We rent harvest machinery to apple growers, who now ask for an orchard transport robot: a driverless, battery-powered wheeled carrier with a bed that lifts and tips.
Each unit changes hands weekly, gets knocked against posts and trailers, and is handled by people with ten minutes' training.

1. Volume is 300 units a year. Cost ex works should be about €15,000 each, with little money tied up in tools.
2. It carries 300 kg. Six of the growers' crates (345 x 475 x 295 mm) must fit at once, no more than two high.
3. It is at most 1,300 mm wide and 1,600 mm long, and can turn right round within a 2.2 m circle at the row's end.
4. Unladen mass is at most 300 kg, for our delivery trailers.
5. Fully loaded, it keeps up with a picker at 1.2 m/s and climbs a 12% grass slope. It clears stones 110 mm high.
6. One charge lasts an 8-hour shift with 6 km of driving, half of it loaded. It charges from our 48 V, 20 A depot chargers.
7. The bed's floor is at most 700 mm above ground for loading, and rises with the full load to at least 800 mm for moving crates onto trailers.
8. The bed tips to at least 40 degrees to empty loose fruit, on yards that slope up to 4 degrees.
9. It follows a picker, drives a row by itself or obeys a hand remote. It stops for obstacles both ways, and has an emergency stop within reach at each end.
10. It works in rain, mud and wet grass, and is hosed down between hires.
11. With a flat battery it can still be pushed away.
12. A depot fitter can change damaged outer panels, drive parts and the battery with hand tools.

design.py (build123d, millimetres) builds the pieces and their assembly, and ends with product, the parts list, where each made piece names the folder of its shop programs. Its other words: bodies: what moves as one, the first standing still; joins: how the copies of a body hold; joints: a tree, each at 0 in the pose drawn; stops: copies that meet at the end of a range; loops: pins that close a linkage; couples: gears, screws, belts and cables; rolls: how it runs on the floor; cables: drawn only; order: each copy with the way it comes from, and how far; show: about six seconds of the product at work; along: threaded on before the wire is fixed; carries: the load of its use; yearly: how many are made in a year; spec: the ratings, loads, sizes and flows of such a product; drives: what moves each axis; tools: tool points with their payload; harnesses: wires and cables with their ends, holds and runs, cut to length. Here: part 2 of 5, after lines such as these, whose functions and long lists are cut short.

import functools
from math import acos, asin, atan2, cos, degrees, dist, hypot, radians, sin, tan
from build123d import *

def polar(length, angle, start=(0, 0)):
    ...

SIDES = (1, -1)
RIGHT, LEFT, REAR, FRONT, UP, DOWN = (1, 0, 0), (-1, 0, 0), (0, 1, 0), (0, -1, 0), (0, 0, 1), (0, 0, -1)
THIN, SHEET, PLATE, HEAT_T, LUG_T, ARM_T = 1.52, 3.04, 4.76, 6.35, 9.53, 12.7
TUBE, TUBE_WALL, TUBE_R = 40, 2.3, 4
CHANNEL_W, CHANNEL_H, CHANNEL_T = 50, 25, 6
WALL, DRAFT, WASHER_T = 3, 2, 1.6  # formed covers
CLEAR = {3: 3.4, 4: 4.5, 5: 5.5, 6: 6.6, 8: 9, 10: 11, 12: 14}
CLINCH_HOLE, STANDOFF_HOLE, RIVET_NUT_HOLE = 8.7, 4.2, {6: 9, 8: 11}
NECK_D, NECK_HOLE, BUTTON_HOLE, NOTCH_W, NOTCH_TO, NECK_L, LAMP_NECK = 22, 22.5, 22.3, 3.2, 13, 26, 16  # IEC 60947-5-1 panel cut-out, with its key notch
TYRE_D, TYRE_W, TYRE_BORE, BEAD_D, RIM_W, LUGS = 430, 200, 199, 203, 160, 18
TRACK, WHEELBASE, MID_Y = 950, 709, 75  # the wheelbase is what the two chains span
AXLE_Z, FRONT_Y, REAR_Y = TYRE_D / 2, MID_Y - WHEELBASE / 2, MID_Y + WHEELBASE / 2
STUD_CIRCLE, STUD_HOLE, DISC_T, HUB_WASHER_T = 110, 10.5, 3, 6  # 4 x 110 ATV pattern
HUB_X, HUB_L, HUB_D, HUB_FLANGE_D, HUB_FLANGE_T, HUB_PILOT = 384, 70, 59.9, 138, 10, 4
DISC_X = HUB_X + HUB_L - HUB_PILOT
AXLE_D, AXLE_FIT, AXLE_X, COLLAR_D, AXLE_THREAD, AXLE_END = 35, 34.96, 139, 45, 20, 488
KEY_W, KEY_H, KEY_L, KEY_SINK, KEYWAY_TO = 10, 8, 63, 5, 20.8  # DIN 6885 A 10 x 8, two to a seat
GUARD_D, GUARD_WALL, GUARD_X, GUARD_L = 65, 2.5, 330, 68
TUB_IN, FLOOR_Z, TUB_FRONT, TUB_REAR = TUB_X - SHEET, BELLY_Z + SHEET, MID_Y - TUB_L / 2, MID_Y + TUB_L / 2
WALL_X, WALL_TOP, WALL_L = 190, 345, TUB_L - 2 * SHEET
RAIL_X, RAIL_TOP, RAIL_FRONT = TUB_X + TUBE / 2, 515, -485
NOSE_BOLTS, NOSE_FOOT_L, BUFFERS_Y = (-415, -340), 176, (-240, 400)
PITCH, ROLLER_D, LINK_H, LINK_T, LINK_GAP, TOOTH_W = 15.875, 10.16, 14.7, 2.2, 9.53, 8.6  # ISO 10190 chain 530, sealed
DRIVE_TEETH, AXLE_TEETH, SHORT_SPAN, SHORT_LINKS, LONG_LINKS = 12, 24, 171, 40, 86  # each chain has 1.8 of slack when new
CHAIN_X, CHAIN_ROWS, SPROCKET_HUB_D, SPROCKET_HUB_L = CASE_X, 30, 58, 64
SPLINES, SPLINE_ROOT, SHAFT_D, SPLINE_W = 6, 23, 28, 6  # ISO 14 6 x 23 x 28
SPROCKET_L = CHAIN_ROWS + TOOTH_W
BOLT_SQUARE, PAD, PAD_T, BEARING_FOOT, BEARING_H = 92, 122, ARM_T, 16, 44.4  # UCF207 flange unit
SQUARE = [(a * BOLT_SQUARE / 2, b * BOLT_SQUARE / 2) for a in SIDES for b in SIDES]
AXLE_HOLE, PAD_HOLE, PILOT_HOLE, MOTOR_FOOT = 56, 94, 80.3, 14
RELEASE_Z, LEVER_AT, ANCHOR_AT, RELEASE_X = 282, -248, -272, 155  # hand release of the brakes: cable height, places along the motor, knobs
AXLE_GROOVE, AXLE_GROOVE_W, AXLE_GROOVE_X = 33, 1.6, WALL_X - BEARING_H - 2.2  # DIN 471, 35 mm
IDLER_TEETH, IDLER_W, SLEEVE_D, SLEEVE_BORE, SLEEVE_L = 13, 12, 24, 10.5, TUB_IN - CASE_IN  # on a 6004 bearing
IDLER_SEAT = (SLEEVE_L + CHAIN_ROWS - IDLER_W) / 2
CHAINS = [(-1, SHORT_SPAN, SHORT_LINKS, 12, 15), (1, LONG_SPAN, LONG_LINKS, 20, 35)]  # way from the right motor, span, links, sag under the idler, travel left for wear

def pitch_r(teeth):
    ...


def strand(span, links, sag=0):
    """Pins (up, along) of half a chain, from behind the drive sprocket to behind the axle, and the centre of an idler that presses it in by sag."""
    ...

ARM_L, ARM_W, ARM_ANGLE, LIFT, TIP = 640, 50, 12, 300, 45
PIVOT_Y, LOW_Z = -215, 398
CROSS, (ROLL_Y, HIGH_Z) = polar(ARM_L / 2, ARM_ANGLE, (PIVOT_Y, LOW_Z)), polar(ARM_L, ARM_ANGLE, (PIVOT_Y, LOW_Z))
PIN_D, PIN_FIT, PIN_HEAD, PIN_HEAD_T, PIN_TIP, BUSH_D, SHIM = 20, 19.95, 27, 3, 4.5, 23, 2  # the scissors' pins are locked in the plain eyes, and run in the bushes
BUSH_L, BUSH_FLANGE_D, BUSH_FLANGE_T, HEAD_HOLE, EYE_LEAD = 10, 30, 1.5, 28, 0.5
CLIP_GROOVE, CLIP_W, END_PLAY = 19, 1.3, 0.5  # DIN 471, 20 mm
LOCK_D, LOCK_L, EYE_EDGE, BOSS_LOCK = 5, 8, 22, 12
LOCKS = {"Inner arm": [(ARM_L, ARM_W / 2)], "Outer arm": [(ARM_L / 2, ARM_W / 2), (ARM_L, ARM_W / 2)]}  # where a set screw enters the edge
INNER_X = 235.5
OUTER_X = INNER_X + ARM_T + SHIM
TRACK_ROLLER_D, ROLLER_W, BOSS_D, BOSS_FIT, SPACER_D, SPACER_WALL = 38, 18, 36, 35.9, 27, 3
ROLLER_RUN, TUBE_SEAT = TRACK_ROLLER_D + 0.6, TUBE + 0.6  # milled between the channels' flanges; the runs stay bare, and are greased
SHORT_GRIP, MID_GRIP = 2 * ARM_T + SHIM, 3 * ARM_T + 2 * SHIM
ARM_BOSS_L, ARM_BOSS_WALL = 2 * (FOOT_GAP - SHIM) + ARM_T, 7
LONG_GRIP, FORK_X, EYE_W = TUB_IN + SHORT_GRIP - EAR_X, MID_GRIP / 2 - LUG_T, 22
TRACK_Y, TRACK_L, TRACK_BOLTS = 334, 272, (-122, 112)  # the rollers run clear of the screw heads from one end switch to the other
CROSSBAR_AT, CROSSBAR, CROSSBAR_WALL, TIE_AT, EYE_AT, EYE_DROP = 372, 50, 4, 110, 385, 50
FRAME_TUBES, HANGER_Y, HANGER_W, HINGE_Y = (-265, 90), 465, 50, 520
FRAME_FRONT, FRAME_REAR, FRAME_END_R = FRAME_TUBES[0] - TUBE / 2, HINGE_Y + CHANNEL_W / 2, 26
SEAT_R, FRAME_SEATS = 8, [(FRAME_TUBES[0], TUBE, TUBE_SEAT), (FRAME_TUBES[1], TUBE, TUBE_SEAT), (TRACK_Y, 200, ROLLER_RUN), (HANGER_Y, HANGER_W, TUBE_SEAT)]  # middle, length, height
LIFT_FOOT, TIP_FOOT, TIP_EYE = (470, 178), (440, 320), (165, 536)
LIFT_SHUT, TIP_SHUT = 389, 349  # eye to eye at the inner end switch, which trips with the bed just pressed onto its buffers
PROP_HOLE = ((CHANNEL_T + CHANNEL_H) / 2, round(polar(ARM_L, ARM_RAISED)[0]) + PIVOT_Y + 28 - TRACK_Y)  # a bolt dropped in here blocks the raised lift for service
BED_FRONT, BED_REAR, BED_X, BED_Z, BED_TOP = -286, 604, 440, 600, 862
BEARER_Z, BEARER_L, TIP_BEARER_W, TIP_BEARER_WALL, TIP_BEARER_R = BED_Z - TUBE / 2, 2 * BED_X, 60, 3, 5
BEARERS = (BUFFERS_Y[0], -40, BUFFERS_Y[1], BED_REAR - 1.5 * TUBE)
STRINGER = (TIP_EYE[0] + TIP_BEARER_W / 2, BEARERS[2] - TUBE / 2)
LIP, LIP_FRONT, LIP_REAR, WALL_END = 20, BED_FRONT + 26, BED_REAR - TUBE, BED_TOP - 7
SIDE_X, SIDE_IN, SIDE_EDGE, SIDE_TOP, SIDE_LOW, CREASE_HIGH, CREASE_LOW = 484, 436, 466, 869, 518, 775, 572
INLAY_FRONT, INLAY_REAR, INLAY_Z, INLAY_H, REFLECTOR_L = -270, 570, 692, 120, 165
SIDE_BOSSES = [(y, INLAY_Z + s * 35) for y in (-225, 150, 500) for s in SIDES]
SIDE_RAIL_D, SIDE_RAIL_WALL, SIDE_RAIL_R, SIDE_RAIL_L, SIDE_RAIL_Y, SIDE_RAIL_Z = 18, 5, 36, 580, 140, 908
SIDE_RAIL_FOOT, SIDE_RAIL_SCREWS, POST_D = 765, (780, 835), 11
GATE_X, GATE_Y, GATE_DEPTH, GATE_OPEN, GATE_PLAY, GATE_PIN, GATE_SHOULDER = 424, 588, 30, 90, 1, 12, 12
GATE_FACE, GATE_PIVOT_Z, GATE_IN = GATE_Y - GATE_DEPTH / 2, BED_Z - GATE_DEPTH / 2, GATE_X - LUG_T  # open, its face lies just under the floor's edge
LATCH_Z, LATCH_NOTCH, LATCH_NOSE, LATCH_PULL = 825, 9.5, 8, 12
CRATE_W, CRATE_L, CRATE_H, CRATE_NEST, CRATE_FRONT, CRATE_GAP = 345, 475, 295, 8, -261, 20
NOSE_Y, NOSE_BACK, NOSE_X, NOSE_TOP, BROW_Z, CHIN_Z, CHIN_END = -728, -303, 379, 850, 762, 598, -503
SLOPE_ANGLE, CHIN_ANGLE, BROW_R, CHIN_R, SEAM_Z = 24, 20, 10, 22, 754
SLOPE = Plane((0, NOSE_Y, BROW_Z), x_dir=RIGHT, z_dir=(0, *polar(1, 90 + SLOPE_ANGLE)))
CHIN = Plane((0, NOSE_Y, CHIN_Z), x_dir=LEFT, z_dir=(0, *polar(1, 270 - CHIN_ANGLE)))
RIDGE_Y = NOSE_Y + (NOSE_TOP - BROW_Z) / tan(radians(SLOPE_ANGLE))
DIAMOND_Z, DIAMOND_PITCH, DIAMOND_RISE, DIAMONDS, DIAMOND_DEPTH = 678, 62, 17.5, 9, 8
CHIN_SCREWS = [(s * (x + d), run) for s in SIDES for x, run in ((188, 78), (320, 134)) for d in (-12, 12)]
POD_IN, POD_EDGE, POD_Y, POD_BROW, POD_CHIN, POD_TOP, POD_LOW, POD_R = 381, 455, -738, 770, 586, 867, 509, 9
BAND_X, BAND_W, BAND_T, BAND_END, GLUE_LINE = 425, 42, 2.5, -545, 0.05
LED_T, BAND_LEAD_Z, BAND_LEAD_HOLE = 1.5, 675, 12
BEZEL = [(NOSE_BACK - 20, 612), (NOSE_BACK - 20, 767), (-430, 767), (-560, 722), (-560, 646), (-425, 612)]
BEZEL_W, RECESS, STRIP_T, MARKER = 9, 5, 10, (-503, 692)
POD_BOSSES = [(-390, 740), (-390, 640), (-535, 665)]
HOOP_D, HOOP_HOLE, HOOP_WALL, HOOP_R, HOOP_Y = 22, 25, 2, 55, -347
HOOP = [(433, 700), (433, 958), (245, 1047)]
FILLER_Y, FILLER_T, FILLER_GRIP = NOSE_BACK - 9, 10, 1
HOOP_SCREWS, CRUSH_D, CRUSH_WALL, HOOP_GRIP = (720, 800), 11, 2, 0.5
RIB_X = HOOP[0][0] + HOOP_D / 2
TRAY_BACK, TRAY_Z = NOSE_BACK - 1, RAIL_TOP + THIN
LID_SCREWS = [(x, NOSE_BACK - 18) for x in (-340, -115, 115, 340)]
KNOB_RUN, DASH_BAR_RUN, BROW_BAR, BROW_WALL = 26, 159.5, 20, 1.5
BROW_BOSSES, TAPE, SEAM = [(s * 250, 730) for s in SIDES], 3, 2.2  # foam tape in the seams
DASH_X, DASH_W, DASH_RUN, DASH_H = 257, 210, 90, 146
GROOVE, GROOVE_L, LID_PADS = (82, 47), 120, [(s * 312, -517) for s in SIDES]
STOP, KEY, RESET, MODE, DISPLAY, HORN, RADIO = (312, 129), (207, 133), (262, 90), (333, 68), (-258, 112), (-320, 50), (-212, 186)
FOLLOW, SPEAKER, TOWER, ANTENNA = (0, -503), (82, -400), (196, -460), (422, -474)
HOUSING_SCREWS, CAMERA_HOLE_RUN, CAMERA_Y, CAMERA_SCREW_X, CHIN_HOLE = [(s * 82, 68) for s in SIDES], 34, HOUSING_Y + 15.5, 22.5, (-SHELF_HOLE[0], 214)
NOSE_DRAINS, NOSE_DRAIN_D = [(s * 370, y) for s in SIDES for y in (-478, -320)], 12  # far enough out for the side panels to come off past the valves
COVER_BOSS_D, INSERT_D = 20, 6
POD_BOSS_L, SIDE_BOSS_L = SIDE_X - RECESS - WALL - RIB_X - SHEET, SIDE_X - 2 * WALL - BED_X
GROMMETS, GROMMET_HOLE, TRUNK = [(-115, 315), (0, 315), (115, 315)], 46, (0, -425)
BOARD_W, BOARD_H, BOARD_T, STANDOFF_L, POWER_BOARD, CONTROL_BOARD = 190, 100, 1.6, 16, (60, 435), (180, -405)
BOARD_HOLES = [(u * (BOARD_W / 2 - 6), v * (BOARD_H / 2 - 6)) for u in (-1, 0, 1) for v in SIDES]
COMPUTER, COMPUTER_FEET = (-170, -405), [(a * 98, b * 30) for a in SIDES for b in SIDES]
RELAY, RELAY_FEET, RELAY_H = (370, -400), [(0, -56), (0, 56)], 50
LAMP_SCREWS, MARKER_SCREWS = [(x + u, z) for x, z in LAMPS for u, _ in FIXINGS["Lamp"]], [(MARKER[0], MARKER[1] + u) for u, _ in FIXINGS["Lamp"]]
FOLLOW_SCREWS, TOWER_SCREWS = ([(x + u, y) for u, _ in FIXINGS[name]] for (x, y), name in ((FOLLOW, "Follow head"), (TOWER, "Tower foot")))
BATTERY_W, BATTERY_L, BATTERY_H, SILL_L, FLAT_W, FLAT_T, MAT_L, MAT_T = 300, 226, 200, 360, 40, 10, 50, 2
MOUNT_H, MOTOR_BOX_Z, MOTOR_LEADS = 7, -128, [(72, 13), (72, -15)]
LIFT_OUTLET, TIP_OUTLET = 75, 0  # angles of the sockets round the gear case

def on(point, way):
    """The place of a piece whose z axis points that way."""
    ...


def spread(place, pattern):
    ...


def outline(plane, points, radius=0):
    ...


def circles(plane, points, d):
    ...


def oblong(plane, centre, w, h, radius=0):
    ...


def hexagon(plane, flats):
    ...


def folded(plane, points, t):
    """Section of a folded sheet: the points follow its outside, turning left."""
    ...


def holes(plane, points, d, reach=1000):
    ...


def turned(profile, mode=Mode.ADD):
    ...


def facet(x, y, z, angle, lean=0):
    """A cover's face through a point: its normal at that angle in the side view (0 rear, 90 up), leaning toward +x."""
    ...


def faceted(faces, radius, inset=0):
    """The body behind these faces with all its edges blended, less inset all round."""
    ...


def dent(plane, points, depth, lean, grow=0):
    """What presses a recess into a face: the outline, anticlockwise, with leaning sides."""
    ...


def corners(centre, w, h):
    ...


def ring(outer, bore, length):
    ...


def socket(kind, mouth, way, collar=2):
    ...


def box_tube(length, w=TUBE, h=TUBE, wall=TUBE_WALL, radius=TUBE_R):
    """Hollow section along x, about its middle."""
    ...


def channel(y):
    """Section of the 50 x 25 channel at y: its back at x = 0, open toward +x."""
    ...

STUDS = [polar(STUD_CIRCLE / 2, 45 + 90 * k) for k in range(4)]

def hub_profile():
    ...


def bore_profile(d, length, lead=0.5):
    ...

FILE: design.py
def make_hub():
    with BuildPart() as hub:
        turned(hub_profile() + bore_profile(AXLE_D, HUB_L, 1))
        extrude(oblong(Plane.XY, (0, 0), 2 * KEYWAY_TO, KEY_W), HUB_L, mode=Mode.SUBTRACT)
        holes(Plane.XY, STUDS, STUD_HOLE)
    return hub.part


def make_grass_guard():
    return ring(GUARD_D, GUARD_D - 2 * GUARD_WALL, GUARD_L)


def make_wheel_stud():
    with BuildPart() as stud:
        turned([(0, -4), (8, -4), (8, 0), (5.29, 0), (5.29, 9), (5, 9.5), (5, 27), (4.4, 28), (0, 28)])  # the knurl at its mean size
    return stud.part


def tyre_body(crown, half, shoulder):
    bead = TYRE_BORE / 2
    wall = [(bead, RIM_W / 2), (bead + 15, RIM_W / 2), (bead + 28, half - 7), (bead + 46, half), (shoulder, half), (shoulder + 11, half - 5),
            (crown - 14, half - 17), (crown - 5, half - 48), (crown, 14)]
    with BuildPart(mode=Mode.PRIVATE) as body:
        turned(wall + [(r, -z) for r, z in reversed(wall)])
    return body.part


def make_tyre():
    """Carcass with two staggered rows of swept lugs."""
    crown, half = TYRE_D / 2, TYRE_W / 2
    sweep_back = [(-5, -40), (6, -48), (36, -12), (66, 2), (half + 5, 4), (half + 5, 40), (60, 38), (24, 16)]
    with BuildPart() as tyre:
        root = Plane.XZ.offset(crown - 56).location
        lugs = [outline(Plane(Rot(Z=3 + k * 180 / LUGS) * root), [(v, SIDES[k % 2] * u) for u, v in sweep_back]).face() for k in range(2 * LUGS)]
        extrude(lugs, 60)
        add(tyre_body(crown, half, crown - 33), mode=Mode.INTERSECT)
        add(tyre_body(crown - 13, half - 4, crown - 46))
        air = [(TYRE_BORE / 2 - 1, RIM_W / 2 - 9), (BEAD_D / 2 + 15, RIM_W / 2 - 9), (BEAD_D / 2 + 43, half - 11), (crown - 48, half - 13), (crown - 30, half - 38), (crown - 22, 18)]
        turned(air + [(r, -z) for r, z in reversed(air)], Mode.SUBTRACT)
    return tyre.part


def make_rim():
    bead, half, disc = BEAD_D / 2, RIM_W / 2, DISC_X - TRACK / 2
    outside = [(bead + 12, half + 3), (bead + 12, half), (bead, half), (bead, half - 22), (bead - 14, half - 36)]
    inside = [(bead - 16.5, half - 35), (bead - 2.5, half - 21), (bead - 2.5, half + 3)]
    with BuildPart() as rim:
        turned(outside + [(r, -z) for r, z in reversed(inside + outside)] + inside)
        extrude(circles(Plane.XY.offset(disc), [(0, 0)], BEAD_D - 31), DISC_T)
        holes(Plane.XY, [(0, 0)], HUB_D + 0.3)
        holes(Plane.XY, STUDS, CLEAR[10])
        holes(Plane.XY, [polar(64, 90 * k) for k in range(4)], 22)
        extrude(circles(Plane((bead - 10, 0, half - 29), z_dir=(-1, 0, 1)), [(0, 0)], 8), 30)  # valve
    return rim.part


def make_bearing_housing():
    with BuildPart() as housing:
        extrude(oblong(Plane.XY, (0, 0), 117, 117, 12.5), BEARING_FOOT)
        turned([(0, BEARING_FOOT), (47, BEARING_FOOT), (44, 34), (0, 34)])
        turned([(0, 0), (34, 0), (34, 9), (23.6, 9), (23.6, 29), (34, 29), (34, 34), (0, 34)], Mode.SUBTRACT)
        holes(Plane.XY, SQUARE, CLEAR[12])
    return housing.part


def make_bearing_ring():
    with BuildPart() as inner:
        turned([(AXLE_D / 2, 1.5), (23.5, 1.5), (23.5, BEARING_H), (AXLE_D / 2 + 1, BEARING_H), (AXLE_D / 2, BEARING_H - 1)])
        extrude(circles(Plane.YZ, [(0, BEARING_H - 6)], 6), 30, mode=Mode.SUBTRACT)
    return inner.part


def teeth(plane, count):
    radius, seat = pitch_r(count), ROLLER_D / 2 + 0.05
    with BuildSketch(plane, mode=Mode.PRIVATE) as wheel:
        Circle(radius + 3.6)
        with BuildSketch(mode=Mode.PRIVATE) as gap:
            with BuildLine():
                ThreePointArc(polar(seat, 125), (-seat, 0), polar(seat, -125))
                Polyline(polar(seat, -125), polar(9, -35, polar(seat, -125)), polar(9, 35, polar(seat, 125)), polar(seat, 125))
            make_face()
        with PolarLocations(radius, count):
            add(gap.sketch, mode=Mode.SUBTRACT)
    return wheel.sketch


def make_axle_sprocket():
    with BuildPart() as sprocket:
        Cylinder(SPROCKET_HUB_D / 2, SPROCKET_HUB_L)
        extrude(teeth(Plane.XY.offset(CHAIN_ROWS / 2), AXLE_TEETH), TOOTH_W / 2, both=True)
        holes(Plane.XY, [(0, 0)], AXLE_D)
        extrude(oblong(Plane.XY, (0, 0), 2 * KEYWAY_TO, KEY_W), SPROCKET_HUB_L, both=True, mode=Mode.SUBTRACT)
        extrude(circles(Plane.YZ, [(0, 0)], 6), 40, mode=Mode.SUBTRACT)
    return sprocket.part


def spline(plane, play=0):
    with BuildSketch(plane, mode=Mode.PRIVATE) as section:
        with PolarLocations(SPLINE_ROOT / 2, SPLINES):
            Rectangle(SHAFT_D - SPLINE_ROOT + 1, SPLINE_W - play)
        Circle((SPLINE_ROOT - play) / 2)
        Circle((SHAFT_D - play) / 2, mode=Mode.INTERSECT)
    return section.sketch


def make_drive_sprocket():
    with BuildPart() as sprocket:
        Cylinder(22, SPROCKET_L)
        for row in SIDES:
            extrude(teeth(Plane.XY.offset(row * CHAIN_ROWS / 2), DRIVE_TEETH), TOOTH_W / 2, both=True)
        extrude(spline(Plane.XY), SPROCKET_L, both=True, mode=Mode.SUBTRACT)
        extrude(circles(Plane.YZ, [(0, 0)], 6), 40, mode=Mode.SUBTRACT)
    return sprocket.part


def chain(span, links, sag):
    """Roller chain from the drive sprocket at the origin to an axle at +y, as its idler sets it."""
    pins = strand(span, links, sag)[0] + [(-x, y) for x, y in reversed(strand(span, links)[0][1:-1])]
    places = [Location(((a[0] + b[0]) / 2, (a[1] + b[1]) / 2), degrees(atan2(b[1] - a[1], b[0] - a[0]))) for a, b in zip(pins, pins[1:] + pins[:1])]
    with BuildPart() as loop:
        for layer in (0, 1):
            with BuildSketch(*[Plane.XY.offset(s * ((LINK_GAP + LINK_T) / 2 + (LINK_T + 0.8) * layer)) for s in SIDES]):
                with Locations(*places[layer::2]):
                    SlotCenterToCenter(PITCH - 1, LINK_H)
        extrude(amount=LINK_T / 2, both=True)
        extrude(circles(Plane.XY, pins, ROLLER_D), LINK_GAP / 2 + 2 * LINK_T, both=True)
    return loop.part


def make_short_chain():
    return chain(*CHAINS[0][1:4])


def make_long_chain():
    return chain(*CHAINS[1][1:4])


def sleeve_profile(d, length, lead=0.5):
    return [(d / 2 - lead, 0), (d / 2, lead), (d / 2, length - lead), (d / 2 - lead, length)]


def make_idler_sprocket():
    with BuildPart() as sprocket:
        Cylinder(24, IDLER_W)
        extrude(teeth(Plane.XY, IDLER_TEETH), TOOTH_W / 2, both=True)
        holes(Plane.XY, [(0, 0)], 30.1)
    return sprocket.part


def make_idler_ring():
    return ring(30, PIN_D, IDLER_W)


def idler_profile():
    seat, shoulder = PIN_FIT / 2, SLEEVE_D / 2
    return [(shoulder - 0.5, 0), (shoulder, 0.5), (shoulder, IDLER_SEAT), (seat, IDLER_SEAT), (seat, SLEEVE_L - 0.5), (seat - 0.5, SLEEVE_L)]


def make_idler_sleeve():
    """Clamped between the two walls of the chain case; turned end for end, it serves either chain."""
    with BuildPart() as sleeve:
        turned([(SLEEVE_BORE / 2, 0), *idler_profile(), (SLEEVE_BORE / 2, SLEEVE_L)])
        turned(corners((CLIP_GROOVE / 2 + 1, IDLER_SEAT + IDLER_W + CLIP_W / 2), 2, CLIP_W), Mode.SUBTRACT)
    return sleeve.part


def make_slot_cover():
    with BuildPart() as plate:
        extrude(oblong(Plane.XY, (0, 0), 2 * sum(CHAINS[1][3:]) + 26, 26, 6), THIN)
        holes(Plane.XY, [(0, 0)], 10.5)
    return plate.part


def make_gear_motor():
    """Flange, planetary reducer, motor, brake and encoder cap, with the terminal box and the brake's release lever on top."""
    with BuildPart() as motor:
        extrude(oblong(Plane.XY, (0, 0), 118, 118, 13), -MOTOR_FOOT)
        turned([(0, 6), (39.5, 6), (40, 5.5), (40, -MOTOR_FOOT), (50, -MOTOR_FOOT), (50, -92), (54, -96), (54, -236), (48, -238), (48, -274),
                (36, -276), (34, -295), (0, -295)])
        extrude(oblong(Plane.YZ.offset(45), (0, MOTOR_BOX_Z - 22), 56, 44, 5), 40)
        extrude([oblong(Plane.XY.offset(z), (RELEASE_Z - AXLE_Z - 11, 0), 36, 14, 5).face() for z in (LEVER_AT, ANCHOR_AT)], 3)
        extrude(circles(Plane.XY.offset(ANCHOR_AT), [(RELEASE_Z - AXLE_Z, 0)], 2), LEVER_AT - ANCHOR_AT)
        holes(Plane.XY, SQUARE, CLEAR[10], MOTOR_FOOT)
        holes(Plane.XY, [(0, 0)], 35.1, 50)
    return motor.part


def make_motor_shaft():
    shoulder, end = CHAIN_X - SPROCKET_L / 2 - WALL_X, CHAIN_X + SPROCKET_L / 2 + 2 - WALL_X
    with BuildPart() as shaft:
        extrude(spline(Plane.XY, 0.04), end)
        turned([(0, 0), (SHAFT_D, 0), (SHAFT_D, end - SHAFT_D / 2 - 1), (SHAFT_D / 2 - 1, end), (0, end)], Mode.INTERSECT)
        turned([(0, -49.9), (17.5, -49.9), (17.5, shoulder), (0, shoulder)])
    return shaft.part


# ---------------------------------------------------------------- lift

def eye(y, d, t):
    """A reamed hole through a plate across x, with a lead-in on both faces."""
    profile = [(0, t), *bore_profile(d, t, EYE_LEAD), (0, 0)]
    revolve(outline(Plane.XY, [(x - t / 2, y + r) for r, x in profile]), Axis((0, y, 0), RIGHT), mode=Mode.SUBTRACT)


INNER_EYES, OUTER_EYES = [(ARM_L / 2, BUSH_D), (ARM_L, PIN_D)], [(0, BUSH_D), (ARM_L / 2, PIN_D), (ARM_L, PIN_D)]


def scissor_arm(name, eyes):
    with BuildPart() as arm:
        with BuildSketch(Plane.YZ):
            with Locations((ARM_L / 2, 0)):
                SlotCenterToCenter(ARM_L, ARM_W)
        extrude(amount=ARM_T / 2, both=True)
        for y, d in eyes:
            eye(y, d, ARM_T)
        for y, edge in LOCKS[name]:
            extrude(circles(Plane.XY, [(0, y)], LOCK_D), edge, mode=Mode.SUBTRACT)
    return arm.part


def make_inner_arm():
    with BuildPart() as arm:
        add(scissor_arm("Inner arm", INNER_EYES))
        holes(Plane.YZ, [(0, 0)], BOSS_D + 0.2)
    return arm.part


def make_outer_arm():
    return scissor_arm("Outer arm", OUTER_EYES)


def make_crossbar():
    return box_tube(2 * INNER_X, CROSSBAR, CROSSBAR, CROSSBAR_WALL, 2 * CROSSBAR_WALL)


def make_arm_tie():
    return box_tube(2 * OUTER_X)


def lug(points, bore=PIN_D, t=LUG_T):
    """A plate across x with a reamed eye at its origin; the corners next to the eye are rounded."""
    with BuildPart() as plate:
        with BuildSketch(Plane.YZ) as blank:
            add(outline(Plane.XY, points))
            fillet([v for v in blank.vertices() if min(dist((v.X, v.Y), p) for p in points[:2]) < 0.1], 15)
        extrude(amount=t / 2, both=True)
        eye(0, bore, t)
    return plate.part


def make_pivot_ear():
    return lug([(24, 24), (-24, 24), (-55, WALL_TOP - LOW_Z), (55, WALL_TOP - LOW_Z)])


def make_foot_lug():
    back, floor = TUB_REAR - SHEET - LIFT_FOOT[0], FLOOR_Z + PLATE - LIFT_FOOT[1]
    return lug([(-12, EYE_EDGE), (-26, 8), (-60, floor), (back, floor), (back, 52), (14, EYE_EDGE)])


def make_foot_plate():
    """With the two foot lugs it makes a bracket, which is reamed on the bench and then welded into the tub."""
    with BuildPart() as plate:
        extrude(oblong(Plane.XY, (0, TUB_REAR - SHEET - 55), 90, 110, 5), PLATE)
    return plate.part


def make_crossbar_lug():
    edge, top = CROSSBAR_AT - EYE_AT, EYE_DROP - CROSSBAR / 2
    return lug([(-20, -EYE_EDGE), (23, -EYE_EDGE), (edge + CROSSBAR / 2 + 6, top), (edge - CROSSBAR / 2, top)])


def make_hanger():
    """Its top takes the tube on three sides."""
    back, seat, top = TUB_REAR - SHEET - 5 - TIP_FOOT[0], HIGH_Z - TUBE / 2 - TIP_FOOT[1], HIGH_Z + 12 - TIP_FOOT[1]
    rear, front = (HANGER_Y + s * (HANGER_W + END_PLAY) / 2 - TIP_FOOT[0] for s in SIDES)
    return lug([(-22, 16), (-22, -EYE_EDGE), (24, -EYE_EDGE), (back, 20), (back, top), (rear, top), (rear, seat), (front, seat), (front, top),
                (front - 12, top), (front - 12, seat - 10), (5, 125), (30, 52), (20, 28)])


def make_bed_lug():
    top = BEARER_Z - TUBE / 2 - TIP_EYE[1]
    return lug([(-20, -EYE_EDGE), (20, -EYE_EDGE), (TIP_BEARER_W / 2 - 2, top), (2 - TIP_BEARER_W / 2, top)])


def make_hinge_plate():
    front, back, top = BEARERS[2] + TUBE / 2 - HINGE_Y, BEARERS[3] - TUBE / 2 - HINGE_Y, BED_Z - HIGH_Z
    under = top - TUBE
    return lug([(-23, -24), (23, -24), (back + TUBE - TUBE_R, under), (back, under), (back, top), (front, top), (front, under), (-30, under)], BUSH_D, ARM_T)


def make_track():
    with BuildPart() as track:
        extrude(channel(0), TRACK_L / 2, both=True)
        extrude(oblong(Plane.YZ.offset(CHANNEL_T), (0, 0), TRACK_L, ROLLER_RUN), CHANNEL_H, mode=Mode.SUBTRACT)
        holes(Plane.YZ, [(y, 0) for y in TRACK_BOLTS], CLEAR[8])
        holes(Plane.XY, [PROP_HOLE], CLEAR[10])
    return track.part


def make_frame_side():
    """Its round end clears the bed's last bearer; the roller's pin goes in through the hole in its web."""
    with BuildPart() as side:
        extrude(channel(FRAME_FRONT), FRAME_REAR - FRAME_FRONT, dir=REAR)
        with BuildSketch(Plane.YZ):
            SlotCenterToCenter(2 * HINGE_Y, 2 * FRAME_END_R)
        extrude(amount=CHANNEL_H, mode=Mode.INTERSECT)
        for y, length, height in FRAME_SEATS:
            extrude(oblong(Plane.YZ.offset(CHANNEL_T), (y, 0), length + 2 * SEAT_R, height, SEAT_R), CHANNEL_H, mode=Mode.SUBTRACT)
        holes(Plane.YZ, [(PIVOT_Y, 0), (HINGE_Y, 0)], BOSS_D)
        holes(Plane.YZ, [(ROLL_Y, 0)], HEAD_HOLE)
    return side.part


def make_frame_tube():
    return box_tube(2 * (TUB_IN - CHANNEL_T))


def make_hanger_tube():
    return box_tube(2 * (TUB_IN - CHANNEL_T), HANGER_W, TUBE, CROSSBAR_WALL, 2 * CROSSBAR_WALL)


def make_pivot_boss():
    with BuildPart() as boss:
        turned(sleeve_profile(BOSS_FIT, SHORT_GRIP) + bore_profile(PIN_D, SHORT_GRIP))
        extrude(circles(Plane.YZ, [(0, BOSS_LOCK)], LOCK_D), BOSS_D, mode=Mode.SUBTRACT)
    return boss.part


def roller_bore():
    """The pin's head lies sunk in the face next to the channel's web."""
    return [(HEAD_HOLE / 2, ROLLER_W), (HEAD_HOLE / 2, ARM_T), *bore_profile(BUSH_D, ARM_T)]


def make_roller():
    with BuildPart() as roller:
        turned(sleeve_profile(TRACK_ROLLER_D, ROLLER_W) + roller_bore())
    return roller.part


def pin_profile(grip):
    r, head, end = PIN_FIT / 2, PIN_HEAD / 2, grip + PIN_TIP
    return [(head - 0.5, -PIN_HEAD_T), (head, 0.5 - PIN_HEAD_T), (head, 0), (r, 0), (r, end - 0.8), (r - 0.8, end)]


def pin(grip):
    with BuildPart() as piece:
        turned([(0, -PIN_HEAD_T), *pin_profile(grip), (0, grip + PIN_TIP)])
        turned(corners((CLIP_GROOVE / 2 + 1, grip + END_PLAY + CLIP_W / 2), 2, CLIP_W), Mode.SUBTRACT)
    return piece.part


def make_short_pin():
    return pin(SHORT_GRIP)


def make_mid_pin():
    return pin(MID_GRIP)


def make_long_pin():
    return pin(LONG_GRIP)


def make_short_spacer():
    return ring(SPACER_D, SPACER_D - 2 * SPACER_WALL, ARM_T + SHIM)


def make_arm_boss():
    """Welded through the foot of an inner arm, with a bush in each end."""
    return ring(BOSS_D, BUSH_D, ARM_BOSS_L)


def make_bush():
    bore, seat, collar = (PIN_D + 0.03) / 2, (BUSH_D + 0.06) / 2, BUSH_FLANGE_D / 2
    with BuildPart() as bush:
        turned([(bore, -BUSH_L), (seat, -BUSH_L), (seat, 0), (collar, 0), (collar, BUSH_FLANGE_T), (bore, BUSH_FLANGE_T)])
    return bush.part


def circlip(groove, width, t):
    r = groove / 2
    with BuildPart() as clip:
        with BuildSketch():
            with Locations((-0.6, 0)):
                Circle(r + width)
            with Locations((r + 2.5, 3), (r + 2.5, -3)):
                Circle(2.4)
                Circle(1, mode=Mode.SUBTRACT)
            Circle(r, mode=Mode.SUBTRACT)
            with Locations((r + 2.5, 0)):
                Rectangle(8, 1.6, mode=Mode.SUBTRACT)
        extrude(amount=t)
    return clip.part


def make_circlip():
    return circlip(CLIP_GROOVE, 3.3, 1.2)


def make_axle_clip():
    return circlip(AXLE_GROOVE, 3.9, 1.5)


def actuator_port(angle):
    way = Vector(RIGHT).rotate(Axis.Y, angle)
    return "Deutsch 6", Vector(78, 71) + way * 38, way


def actuator_case(shut, outlet):
    """Screw actuator along y from its foot eye, with the motor beside the tube."""
    with BuildPart() as case:
        extrude(oblong(Plane.XZ.offset(-42), (36, 0), 144, 72, 30), 58, dir=REAR)
        extrude(circles(Plane.XZ.offset(-100), [(0, 0)], 48), shut - 155, dir=REAR)
        extrude(circles(Plane.XZ.offset(-100), [(72, 0)], 64), 115, dir=REAR)
        socket(*actuator_port(outlet))
        extrude(outline(Plane.YZ, corners((25, 0), 88, 38), 18), EYE_W / 2, both=True)
        extrude(circles(Plane.XZ.offset(-60), [(0, 0)], 30.1), shut, dir=REAR, mode=Mode.SUBTRACT)
        holes(Plane.YZ, [(0, 0)], PIN_D + 0.1)
    return case.part


def actuator_rod(shut):
    with BuildPart() as rod:
        extrude(circles(Plane.XZ.offset(38), [(0, 0)], 30), shut - 98)
        extrude(outline(Plane.YZ, corners((-20, 0), 40, 20)), EYE_W / 2, both=True)
        extrude(circles(Plane.YZ, [(0, 0)], 38), EYE_W / 2, both=True)
        holes(Plane.YZ, [(0, 0)], PIN_D + 0.1)
    return rod.part


def make_lift_actuator():
    return actuator_case(LIFT_SHUT, LIFT_OUTLET)


def make_lift_rod():
    return actuator_rod(LIFT_SHUT)


def make_tip_actuator():
    return actuator_case(TIP_SHUT, TIP_OUTLET)


def make_tip_rod():
    return actuator_rod(TIP_SHUT)


def make_buffer():
    height = BEARER_Z - TUBE / 2 - RAIL_TOP
    with BuildPart() as buffer:
        turned([(0, -16), (4, -16), (4, 0), (18, 0), (18, 3), (15, height), (0, height)])
    return buffer.part


# ---------------------------------------------------------------- bed

RAIL_SCREWS = [(SIDE_RAIL_Y + s * SIDE_RAIL_L / 2, z) for s in SIDES for z in SIDE_RAIL_SCREWS]


def make_bed_pan():
    wall = [(BED_X, BED_Z), (BED_X, BED_TOP), (BED_X - LIP, BED_TOP)]
    with BuildPart() as pan:
        extrude(folded(Plane.XZ.offset(-BED_REAR), [(-x, z) for x, z in reversed(wall)] + wall, THIN), BED_REAR - BED_FRONT, dir=FRONT)
        for y, way in ((LIP_FRONT, FRONT), (LIP_REAR, REAR)):
            extrude(oblong(Plane.XZ.offset(-y), (0, WALL_END + 10), 2 * BED_X, 20), 50, dir=way, mode=Mode.SUBTRACT)
        holes(Plane.YZ, SIDE_BOSSES + RAIL_SCREWS, CLEAR[5])
        extrude(oblong(Plane.XZ.offset(2 - GATE_FACE), (0, BED_Z), 2 * BED_X, 14), 50, dir=REAR, mode=Mode.SUBTRACT)  # the floor ends before the gate
        holes(Plane.XY, [(s * 400, y) for s in SIDES for y in (-200, 500)], 10)  # drains
    return pan.part


def make_headboard():
    with BuildPart() as board:
        extrude(folded(Plane.YZ, [(BED_FRONT + 24, BED_TOP), (BED_FRONT + 2, BED_TOP), (BED_FRONT + 2, BED_Z + THIN)], THIN), BED_X - THIN, both=True)
        holes(Plane.XZ, [(s * (BED_X - THIN), BED_Z + THIN) for s in SIDES], 8)
    return board.part


def make_bearer():
    return box_tube(BEARER_L)


def make_tip_bearer():
    return box_tube(BEARER_L, TIP_BEARER_W, TUBE, TIP_BEARER_WALL, TIP_BEARER_R)


def make_stringer():
    return box_tube(STRINGER[1] - STRINGER[0])


def make_corner_post():
    """Stiffens the open end of a side wall."""
    with BuildPart() as post:
        extrude(oblong(Plane.XY.offset(BED_Z - TUBE), (0, 0), FLAT_T, FLAT_W), WALL_END - BED_Z + TUBE)
    return post.part


def bevel(rise, run):
    return degrees(atan2(rise, run))


@functools.cache
def side_body(inset=0):
    front, rear = BED_FRONT - 10, BED_REAR + 10
    faces = [Plane.YZ.offset(SIDE_X), Plane((SIDE_IN - 40, 0, 0), z_dir=LEFT), facet(SIDE_IN, front, 0, 180, DRAFT), facet(SIDE_IN, rear, 0, 0, DRAFT),
             facet(SIDE_IN, 0, SIDE_TOP, 90, DRAFT), facet(SIDE_IN, 0, SIDE_LOW, 270, DRAFT), facet(SIDE_IN, rear - 60, SIDE_LOW, 300, DRAFT),
             facet(SIDE_X, 0, CREASE_HIGH, 90, bevel(SIDE_TOP - CREASE_HIGH, SIDE_X - SIDE_EDGE)),
             facet(SIDE_X, 0, CREASE_LOW, 270, bevel(CREASE_LOW - SIDE_LOW, SIDE_X - SIDE_EDGE))]
    field = corners(((INLAY_FRONT + INLAY_REAR) / 2, INLAY_Z), INLAY_REAR - INLAY_FRONT + 16, INLAY_H + 16)
    with BuildPart(mode=Mode.PRIVATE) as body:
        add(faceted(faces, 7, inset))
        add(dent(Plane.YZ.offset(SIDE_X), field, WALL, 55, inset), mode=Mode.SUBTRACT)
    return body.part


SIDE_RAIL_X = BED_X + SIDE_RAIL_D / 2
SIDE_RAIL_PATH = [(0, s * SIDE_RAIL_L / 2, z) for s, z in ((-1, SIDE_RAIL_FOOT), (-1, SIDE_RAIL_Z), (1, SIDE_RAIL_Z), (1, SIDE_RAIL_FOOT))]
RAIL_HOLES = [(SIDE_RAIL_Y + k * SIDE_RAIL_L / 2, (SIDE_RAIL_D if k else POST_D) + 1) for k in (-1, 0, 1)]


@functools.cache
def make_right_side_cover():
    with BuildPart() as cover:
        add(side_body())
        add(side_body(WALL), mode=Mode.SUBTRACT)
        split(bisect_by=Plane.YZ.offset(SIDE_IN))
        for y, d in RAIL_HOLES:
            holes(Plane.XY.offset(SIDE_TOP), [(SIDE_RAIL_X, y)], d, 8)
    return cover.part


def mirrored(part):
    with BuildPart() as other:
        add(part)
        mirror(about=Plane.YZ, mode=Mode.REPLACE)
    return other.part


def make_left_side_cover():
    return mirrored(make_right_side_cover())


def make_side_inlay():
    with BuildPart() as inlay:
        extrude(oblong(Plane.XY, (0, 0), INLAY_H, INLAY_REAR - INLAY_FRONT - REFLECTOR_L - 2, 4), WALL)
    return inlay.part


def make_reflector():
    with BuildPart() as lens:
        extrude(oblong(Plane.XY, (0, 0), INLAY_H, REFLECTOR_L, 4), 4)
    return lens.part


def cover_boss(length):
    with BuildPart() as boss:
        turned([(0, 0), *sleeve_profile(COVER_BOSS_D, length), (0, length)])
        holes(Plane.XY, [(0, 0)], INSERT_D)
    return boss.part


def make_side_boss():
    return cover_boss(SIDE_BOSS_L)


def make_pod_boss():
    return cover_boss(POD_BOSS_L)


def bent_tube(points, radius, d, wall):
    with BuildPart(mode=Mode.PRIVATE) as tube:
        with BuildLine() as path:
            FilletPolyline(*points, radius=radius)
        with BuildSketch(Plane(points[0])):
            Circle(d / 2)
            Circle(d / 2 - wall, mode=Mode.SUBTRACT)
        sweep(path=path.wire())
    return tube.part


def make_side_rail():
    with BuildPart() as rail:
        add(bent_tube(SIDE_RAIL_PATH, SIDE_RAIL_R, SIDE_RAIL_D, SIDE_RAIL_WALL))
        extrude(circles(Plane.YZ, [(y - SIDE_RAIL_Y, z) for y, z in RAIL_SCREWS], 5), -SIDE_RAIL_D, mode=Mode.SUBTRACT)
        extrude(circles(Plane.XY.offset(SIDE_RAIL_Z), [(0, 0)], POST_D), -SIDE_RAIL_D, mode=Mode.SUBTRACT)
    return rail.part


POST_L = 50


def make_rail_post():
    with BuildPart() as post:
        extrude(circles(Plane.XY, [(0, 0)], POST_D), POST_L)
    return post.part


def make_tailgate():
    low, back = BED_Z - GATE_DEPTH, GATE_FACE + GATE_DEPTH
    with BuildPart() as gate:
        extrude(folded(Plane.YZ, [(back, BED_TOP), (GATE_FACE, BED_TOP), (GATE_FACE, low), (back, low)], THIN), GATE_IN, both=True)
    return gate.part


def make_gate_cheek():
    """Closes an end of the gate, about the pivot; when the gate is open, its heel lies flat under the last bearer."""
    half, top, heel = GATE_DEPTH / 2, BED_TOP - GATE_PIVOT_Z, GATE_PIVOT_Z - BED_Z + TUBE
    with BuildPart() as cheek:
        extrude(outline(Plane.YZ, [(-half, top), (-half, -half), (half - 2, -half), (heel, -20), (heel, -56), (heel + 12, -56), (heel + 20, -10), (half, 35), (half, top)], 3),
                LUG_T / 2, both=True)
        eye(0, GATE_PIN, LUG_T)
        holes(Plane.YZ, [(0, LATCH_Z - GATE_PIVOT_Z)], 12)
    return cheek.part


def make_gate_ear():
    half, root = GATE_DEPTH / 2 - 1, BEARERS[3] + TUBE / 2 - GATE_Y
    with BuildPart() as ear:
        with BuildSketch(Plane.YZ) as blank:
            add(outline(Plane.XY, [(root, -half - 7), (half, -half), (half, half), (root, half)]))
            fillet(blank.vertices().group_by(Axis.X)[-1], 10)
        extrude(amount=LUG_T / 2, both=True)
        holes(Plane.YZ, [(0, 0)], 10)
    return ear.part


def make_striker():
    """Stands off a side wall toward -x, about the latch pin: a ramp that pushes the pin back, its notch, and a tab that stops the gate."""
    crest, tab, notch, stop = GATE_X + 2 - BED_X + THIN, GATE_IN - BED_X + THIN, LATCH_NOTCH / 2, -GATE_DEPTH / 2
    with BuildPart() as striker:
        extrude(outline(Plane.XY, [(0, -64), (0, 22), (-3, 22), (crest, notch + 2), (crest, notch), (-3, notch), (-3, -notch), (crest, -notch), (crest, stop),
                                   (tab, stop), (tab, stop - 10), (-3, -64)]), LUG_T / 2, both=True)
    return striker.part


def make_gate_pivot():
    shoulder, top = GATE_PIN / 2 - 0.025, GATE_SHOULDER + 9
    with BuildPart() as screw:
        turned([(0, top), (9, top), (9, GATE_SHOULDER), (shoulder, GATE_SHOULDER), (shoulder, 0), (5, 0), (5, -16), (0, -16)])
        extrude(hexagon(Plane.XY.offset(top), 6), -5, mode=Mode.SUBTRACT)
    return screw.part


def make_latch_body():
    with BuildPart() as body:
        extrude(circles(Plane.XY, [(0, 0)], 12), LATCH_NOSE)
        extrude(hexagon(Plane.XY, 16), -30)
        holes(Plane.XY, [(0, 0)], 8.1)
    return body.part


def make_latch_pin():
    tip = LATCH_NOSE + LATCH_PULL
    with BuildPart() as plunger:
        turned([(0, tip), (1.5, tip), (4, tip - 2), (4, -30), (6, -30), (6, -38), (11, -42), (11, -48), (0, -48)])
    return plunger.part


def make_crate():
    """Ribbed, slotted harvest crate whose foot nests in the rim of the one below."""
    w, length, h, rib = CRATE_W, CRATE_L, CRATE_H, 11
    with BuildPart() as crate:
        extrude(oblong(Plane.XY, (0, 0), w - 2 * rib - 7, length - 2 * rib - 7, 8), CRATE_NEST)
        extrude(oblong(Plane.XY.offset(CRATE_NEST), (0, 0), w - 2 * rib, length - 2 * rib, 11), h - CRATE_NEST)
        for z, t in ((CRATE_NEST, 3), (36, 3), (h - 100, 3), (h - 58, 3), (h - 32, 3), (h - 8, 8)):
            extrude(oblong(Plane.XY.offset(z), (0, 0), w, length, 22), t)
        with BuildSketch(Plane.XY.offset(CRATE_NEST)):
            with Locations(*[(s * x, 0) for s in SIDES for x in (52, 118, 144)]):
                Rectangle(3, length)
            with Locations(*[(0, s * y) for s in SIDES for y in (62, 180, 208)]):
                Rectangle(w, 3)
        extrude(amount=h - CRATE_NEST)
        extrude(oblong(Plane.XY.offset(CRATE_NEST + 3), (0, 0), w - 2 * rib - 5, length - 2 * rib - 5, 8.5), h, mode=Mode.SUBTRACT)
        extrude(oblong(Plane.XY.offset(3), (0, 0), w - 2 * rib - 12, length - 2 * rib - 12, 6), h, mode=Mode.SUBTRACT)
        with BuildSketch(Plane.XZ):
            with Locations((-85, 118), (85, 118)):
                with GridLocations(0, 24, 1, 6):
                    Rectangle(48, 9)
            with Locations((0, 64)):
                Rectangle(90, 22)
        with BuildSketch(Plane.YZ):
            with Locations((-121, 118), (0, 118), (121, 118)):
                with GridLocations(24, 72, 4, 2):
                    Rectangle(10, 58)
            with Locations((0, h - 78)):
                SlotOverall(100, 28)
        extrude(amount=length, both=True, mode=Mode.SUBTRACT)
    return crate.part


# ---------------------------------------------------------------- nose

def side_view(plane, run, height=0):
    point = plane.from_local_coords((0, run, height))
    return (point.Y, point.Z)


TRAY_KNEE = NOSE_Y + (CHIN_Z + WALL / cos(radians(CHIN_ANGLE)) - RAIL_TOP) / tan(radians(CHIN_ANGLE))
FLOOR_SCREWS = spread(COMPUTER, COMPUTER_FEET) + spread(RELAY, RELAY_FEET)


def make_nose_tray():
    top = NOSE_TOP - WALL
    with BuildPart() as tray:
        extrude(folded(Plane.YZ, [side_view(CHIN, 55, -WALL), (TRAY_KNEE, RAIL_TOP), (TRAY_BACK, RAIL_TOP), (TRAY_BACK, top), (TRAY_BACK - 29, top)], THIN), RIB_X, both=True)
        floor = Plane.XY.offset(RAIL_TOP)
        holes(floor, [(s * RAIL_X, y) for s in SIDES for y in NOSE_BOLTS], CLEAR[8], 5)
        holes(floor, [TRUNK], GROMMET_HOLE, 5)
        holes(floor, NOSE_DRAINS, NOSE_DRAIN_D, 5)
        holes(floor, spread(CONTROL_BOARD, BOARD_HOLES), STANDOFF_HOLE, 5)
        holes(floor, FLOOR_SCREWS, CLINCH_HOLE, 5)
        holes(Plane.XY.offset(top), LID_SCREWS, CLINCH_HOLE, 5)
        holes(CHIN, CHIN_SCREWS, CLINCH_HOLE, 8)
        holes(CHIN, [CHIN_HOLE], NECK_HOLE, 8)
        holes(CHIN, HOUSING_SCREWS, CLEAR[5], 8)
    return tray.part


def make_nose_rib():
    top, under = NOSE_TOP - WALL, -WALL
    shape = [(TRAY_KNEE, RAIL_TOP), (TRAY_BACK, RAIL_TOP), (TRAY_BACK, top), (RIDGE_Y, top), side_view(SLOPE, 10, under), side_view(CHIN, 18, under)]
    with BuildPart() as rib:
        extrude(outline(Plane.YZ, shape), SHEET / 2, both=True)
        holes(Plane.YZ, POD_BOSSES, CLEAR[5])
        holes(Plane.YZ, [(HOOP_Y, z) for z in HOOP_SCREWS], CLINCH_HOLE)
        holes(Plane.YZ, [MARKER], 44)
        holes(Plane.YZ, [(-630, 680)], 120)
    return rib.part


def make_nose_foot():
    with BuildPart() as foot:
        extrude(oblong(Plane.XY, (0, TRAY_BACK - 4 - NOSE_FOOT_L / 2), TUBE, NOSE_FOOT_L, 5), PLATE)
        holes(Plane.XY, [(0, y) for y in NOSE_BOLTS], CLEAR[8])
    return foot.part


BROW = Plane.XZ.offset(-NOSE_Y - WALL - POD_BOSS_L)


def make_brow_tab():
    """Hangs under the brow bar, and holds the top of the nose front."""
    under = side_view(SLOPE, 0, -WALL - BROW_BAR)
    top = under[1] + (BROW.origin.Y - under[0]) * tan(radians(SLOPE_ANGLE)) - BROW_BOSSES[0][1]
    with BuildPart() as tab:
        extrude(outline(Plane.XY, [(-10, -11), (10, -11), (18, top), (-18, top)]), -SHEET)
        holes(Plane.XY, [(0, 0)], CLEAR[5])
    return tab.part


def make_brow_bar():
    """One lies under the lid's front edge, and one behind the stop button."""
    with BuildPart() as bar:
        add(box_tube(2 * RIB_X, BROW_BAR, BROW_BAR, BROW_WALL, 2 * BROW_WALL))
        holes(Plane.XY.offset(BROW_BAR / 2), [(0, 0)], RIVET_NUT_HOLE[6], 5)
    return bar.part

@functools.cache
def face_body(inset=0):
    """End panel and chin: five staggered rows of diamonds that fade outward, and a finger notch under the lid."""
    knee = (NOSE_Y + inset, CHIN_Z + inset * tan(radians(45 - CHIN_ANGLE / 2)))
    with BuildPart(mode=Mode.PRIVATE) as body:
        with BuildSketch(Plane.YZ) as section:
            end = polar(280, -CHIN_ANGLE, knee)
            add(outline(Plane.XY, [knee, end, (end[0], SEAM_Z + 60), (knee[0], SEAM_Z + 20)]))
            fillet(section.vertices().sort_by_distance((*knee, 0))[0], CHIN_R - inset)
        extrude(amount=NOSE_X + 60, both=True)
        face = Plane.XZ.offset(-NOSE_Y - inset)
        with BuildPart(mode=Mode.SUBTRACT):
            for row in range(-2, 3):
                count = DIAMONDS - abs(row)
                for k in range(count):
                    x, z = (k - (count - 1) / 2) * DIAMOND_PITCH, DIAMOND_Z + row * DIAMOND_RISE
                    depth = DIAMOND_DEPTH * (1 - 0.55 * hypot(x / 250, row / 2.5))
                    w, h, more = DIAMOND_PITCH / 2 - 3, DIAMOND_RISE - 1.5, inset * depth / 450
                    rim, tip = ([(x - f * w, z), (x, z - f * h), (x + f * w, z), (x, z + f * h)] for f in (1 + more, 0.12 + more))
                    loft([outline(face, rim).face(), outline(face.offset(-depth), tip).face()], ruled=True)
            loft([oblong(face, (0, SEAM_Z), 58, 30).face(), oblong(face.offset(-3), (0, SEAM_Z), 44, 16).face()], ruled=True)
    return body.part


def make_nose_front():
    with BuildPart() as panel:
        add(face_body())
        extrude(outline(Plane.YZ, [(NOSE_Y - 5, POD_LOW), (CHIN_END, POD_LOW), (CHIN_END, SEAM_Z), (NOSE_Y - 5, SEAM_Z)]), NOSE_X, both=True, mode=Mode.INTERSECT)
        add(face_body(WALL), mode=Mode.SUBTRACT)
        holes(CHIN, CHIN_SCREWS, CLEAR[6], 8)
        holes(CHIN, HOUSING_SCREWS, CLEAR[5], 8)
        holes(CHIN, [(0, CAMERA_HOLE_RUN), CHIN_HOLE], NECK_HOLE, 8)
    return panel.part


LID_LINE = [(NOSE_BACK, NOSE_TOP), (RIDGE_Y, NOSE_TOP), (NOSE_Y, BROW_Z), (NOSE_Y, SEAM_Z - 10)]
LID_EDGE = SEAM_Z + SEAM
SLOPE_HOLES, TOP_HOLES = [STOP, KEY, RESET, MODE, DISPLAY, HORN, RADIO], [FOLLOW, SPEAKER, TOWER]


def lid_body(inset=0):
    ends = [Plane((s * (NOSE_X + 20), 0, NOSE_TOP), z_dir=(s, 0, 0.4)) for s in SIDES]
    faces = [facet(0, NOSE_Y, 0, 180), SLOPE, Plane.XY.offset(NOSE_TOP), facet(0, NOSE_BACK + 20, NOSE_TOP, 20), facet(0, 0, LID_EDGE - 40, 270), *ends]
    with BuildPart(mode=Mode.PRIVATE) as body:
        add(faceted(faces, BROW_R, inset))
        add(dent(SLOPE, corners(GROOVE, GROOVE_L, 9), 2.5, 40, inset), mode=Mode.SUBTRACT)
    return body.part


def make_nose_lid():
    """Its rear edge lies on the tray's flange, bedded on butyl that stays soft."""
    with BuildPart() as lid:
        add(lid_body())
        add(lid_body(WALL), mode=Mode.SUBTRACT)
        extrude(oblong(Plane.XZ.offset(-NOSE_BACK), (0, LID_EDGE + 60), 2 * NOSE_X, 120), 500, mode=Mode.INTERSECT)
        holes(SLOPE, SLOPE_HOLES, NECK_HOLE, 8)
        holes(SLOPE, [(0, KNOB_RUN)], CLEAR[6], 8)
        holes(Plane.XY, TOP_HOLES, NECK_HOLE)
        holes(Plane.XY, FOLLOW_SCREWS + TOWER_SCREWS, CLEAR[5])
        holes(Plane.XY, LID_SCREWS, CLEAR[6])
    return lid.part


def make_lid_pad():
    with BuildPart() as pad:
        extrude(oblong(Plane.XY, (0, 0), 26, 13, 3), 6, taper=10)
    return pad.part


def dash_plate(side, places):
    with BuildPart() as plate:
        extrude(oblong(Plane.XY, (side * DASH_X, DASH_RUN), DASH_W, DASH_H, 8), THIN)
        holes(Plane.XY, places, BUTTON_HOLE)
        extrude([oblong(Plane.XY, (x, y + NOTCH_TO / 2), NOTCH_W, NOTCH_TO).face() for x, y in places], THIN, mode=Mode.SUBTRACT)
    return plate.part


def make_switch_plate():
    return dash_plate(1, [STOP, KEY, RESET, MODE])


def make_display_plate():
    return dash_plate(-1, [DISPLAY, HORN])


def pod_rim():
    return [facet(POD_IN, POD_Y, 0, 180, DRAFT), facet(POD_IN, POD_Y, POD_BROW, 90 + SLOPE_ANGLE, DRAFT), facet(POD_IN, POD_Y, POD_CHIN, 270 - CHIN_ANGLE, DRAFT)]


@functools.cache
def pod_body(inset=0):
    run = SIDE_X - POD_EDGE
    faces = pod_rim() + [Plane.YZ.offset(SIDE_X), Plane((POD_IN - 40, 0, 0), z_dir=LEFT), facet(SIDE_X, NOSE_BACK + 25, 0, 0, 10),
                         facet(POD_IN, 0, POD_TOP, 90, DRAFT), facet(POD_IN, 0, POD_LOW, 270, DRAFT),
                         facet(POD_EDGE, POD_Y, 0, 180, bevel(62, run)), facet(POD_EDGE, POD_Y, POD_BROW, 90 + SLOPE_ANGLE, bevel(58, run)),
                         facet(POD_EDGE, POD_Y, POD_CHIN, 270 - CHIN_ANGLE, bevel(52, run)),
                         facet(SIDE_X, 0, CREASE_HIGH, 90, bevel(SIDE_TOP - CREASE_HIGH, SIDE_X - SIDE_EDGE)),
                         facet(SIDE_X, 0, CREASE_LOW, 270, bevel(CREASE_LOW - SIDE_LOW, SIDE_X - SIDE_EDGE))]
    with BuildPart(mode=Mode.PRIVATE) as body:
        add(faceted(faces, POD_R, inset))
        add(dent(Plane.YZ.offset(SIDE_X), BEZEL, RECESS, 20, inset), mode=Mode.SUBTRACT)
    return body.part


def pod_top(side, place=ANTENNA):
    return Plane(on((side * place[0], place[1], POD_TOP - (place[0] - POD_IN) * tan(radians(DRAFT))), (side * sin(radians(DRAFT)), 0, cos(radians(DRAFT)))))


def pod_front(side):
    return Plane(on((side * BAND_X, POD_Y + (BAND_X - POD_IN) * tan(radians(DRAFT)), 0), (side * sin(radians(DRAFT)), -cos(radians(DRAFT)), 0)))


@functools.cache
def make_right_pod():
    with BuildPart() as pod:
        add(pod_body())
        add(pod_body(WALL), mode=Mode.SUBTRACT)
        split(bisect_by=Plane.YZ.offset(POD_IN))
        split(bisect_by=Plane.XZ.offset(-NOSE_BACK))
        holes(Plane.YZ, [MARKER], NECK_HOLE)
        holes(Plane.YZ, MARKER_SCREWS, CLEAR[5])
        holes(pod_top(1), [(0, 0)], NECK_HOLE, 8)
        holes(Plane.XY.offset(POD_TOP), [(HOOP[0][0], HOOP_Y)], HOOP_HOLE, 10)
        holes(pod_front(1), [(0, BAND_LEAD_Z)], BAND_LEAD_HOLE, 8)
    return pod.part


def make_left_pod():
    return mirrored(make_right_pod())


def nose_section(inset, y=NOSE_Y, top=NOSE_TOP, brow=BROW_Z, chin=CHIN_Z, radii=(BROW_R, BROW_R, CHIN_R)):
    """Side view of lid and front, or of a pod, that far inside their faces."""
    knees, end = [(y + (top - brow) / tan(radians(SLOPE_ANGLE)), top), (y, brow), (y, chin)], polar(600, -CHIN_ANGLE, (y, chin))
    with BuildSketch(Plane.YZ, mode=Mode.PRIVATE) as view:
        add(outline(Plane.XY, [(end[0], top), *knees, end]))
        for knee, radius in zip(knees, radii):
            fillet(view.vertices().sort_by_distance((*knee, 0))[0], radius)
        if inset:
            offset(amount=-inset)
    return view.sketch


def nose_edge(outer, inset, t):
    """A flat strip between that outline and the nose, from the chin round to the back."""
    with BuildPart() as strip:
        extrude(outer, t / 2, both=True)
        extrude(nose_section(inset), t, both=True, mode=Mode.SUBTRACT)
        split(bisect_by=Plane.XZ.offset(-NOSE_BACK))
        split(bisect_by=Plane.XY.offset(RAIL_TOP + 5))
    return strip.part


def make_pod_cheek():
    """Closes the step by which a pod stands above lid and front; bonded in against a shim, it sets the seam."""
    return nose_edge(nose_section(WALL + 3 * GLUE_LINE, POD_Y, POD_TOP, POD_BROW, POD_CHIN, [POD_R] * 3), WALL - 0.5, WALL)


def make_pod_filler():
    """Bedded on sealant, it plugs the open back of a pod, over the tray and outside the rib; the pod drains under the tray."""
    cheek, rib, top = NOSE_X + SEAM + WALL, RIB_X + SHEET - FILLER_GRIP, NOSE_TOP - WALL - FILLER_GRIP
    shape = [(rib, POD_LOW), (SIDE_X, POD_LOW), (SIDE_X, POD_TOP), (cheek, POD_TOP), (cheek, top), (rib, top)]
    with BuildPart() as filler:
        extrude(outline(Plane.XZ, shape, 0.5), FILLER_T / 2, both=True)
        add(Pos(Y=-FILLER_Y) * pod_body(WALL - FILLER_GRIP), mode=Mode.INTERSECT)
    return filler.part


def make_side_tape():
    return nose_edge(nose_section(0), WALL, TAPE)


def make_brow_tape():
    with BuildPart() as tape:
        Box(2 * (NOSE_X + SEAM - TAPE), WALL, TAPE)
    return tape.part


def band_body(proud):
    ends = [Plane((BAND_X + s * (BAND_W / 2 + 25), POD_Y, 0), z_dir=(s, -0.4, 0)) for s in SIDES]
    return faceted(pod_rim() + ends + [facet(0, BAND_END + 40, 0, 0)], POD_R, -proud)


@functools.cache
def band_layer(under, t):
    """A strip round brow, front and chin of the right pod."""
    with BuildPart() as band:
        add(band_body(under + t))
        add(band_body(under), mode=Mode.SUBTRACT)
        extrude(oblong(Plane.XZ.offset(-BAND_END - 5), (BAND_X, DIAMOND_Z), BAND_W, 500), 300, mode=Mode.INTERSECT)
        for z, angle in ((POD_BROW, SLOPE_ANGLE), (POD_CHIN, -CHIN_ANGLE)):
            split(bisect_by=facet(0, BAND_END, z + (BAND_END - POD_Y) * tan(radians(angle)), angle), keep=Keep.BOTTOM)
    return band.part


def make_right_light_strip():
    return band_layer(GLUE_LINE, LED_T)


def make_left_light_strip():
    return mirrored(make_right_light_strip())


def make_right_light_band():
    return band_layer(2 * GLUE_LINE + LED_T, BAND_T)


def make_left_light_band():
    return mirrored(make_right_light_band())


def make_bezel():
    with BuildPart() as bezel:
        with BuildSketch(Plane.YZ):
            add(outline(Plane.XY, BEZEL, 12))
            offset(amount=-4.5)
            offset(amount=-BEZEL_W, kind=Kind.INTERSECTION, mode=Mode.SUBTRACT)
        extrude(amount=WALL, both=True)
    return bezel.part


def make_corner_strip():
    with BuildPart() as strip:
        extrude(outline(Plane.XZ, [(-76, 0), (76, 0), (64, 12), (-64, 12)]), STRIP_T / 2, both=True)
    return strip.part


HOOP_PATH = [(-x, 0, z) for x, z in HOOP] + [(x, 0, z) for x, z in reversed(HOOP)]
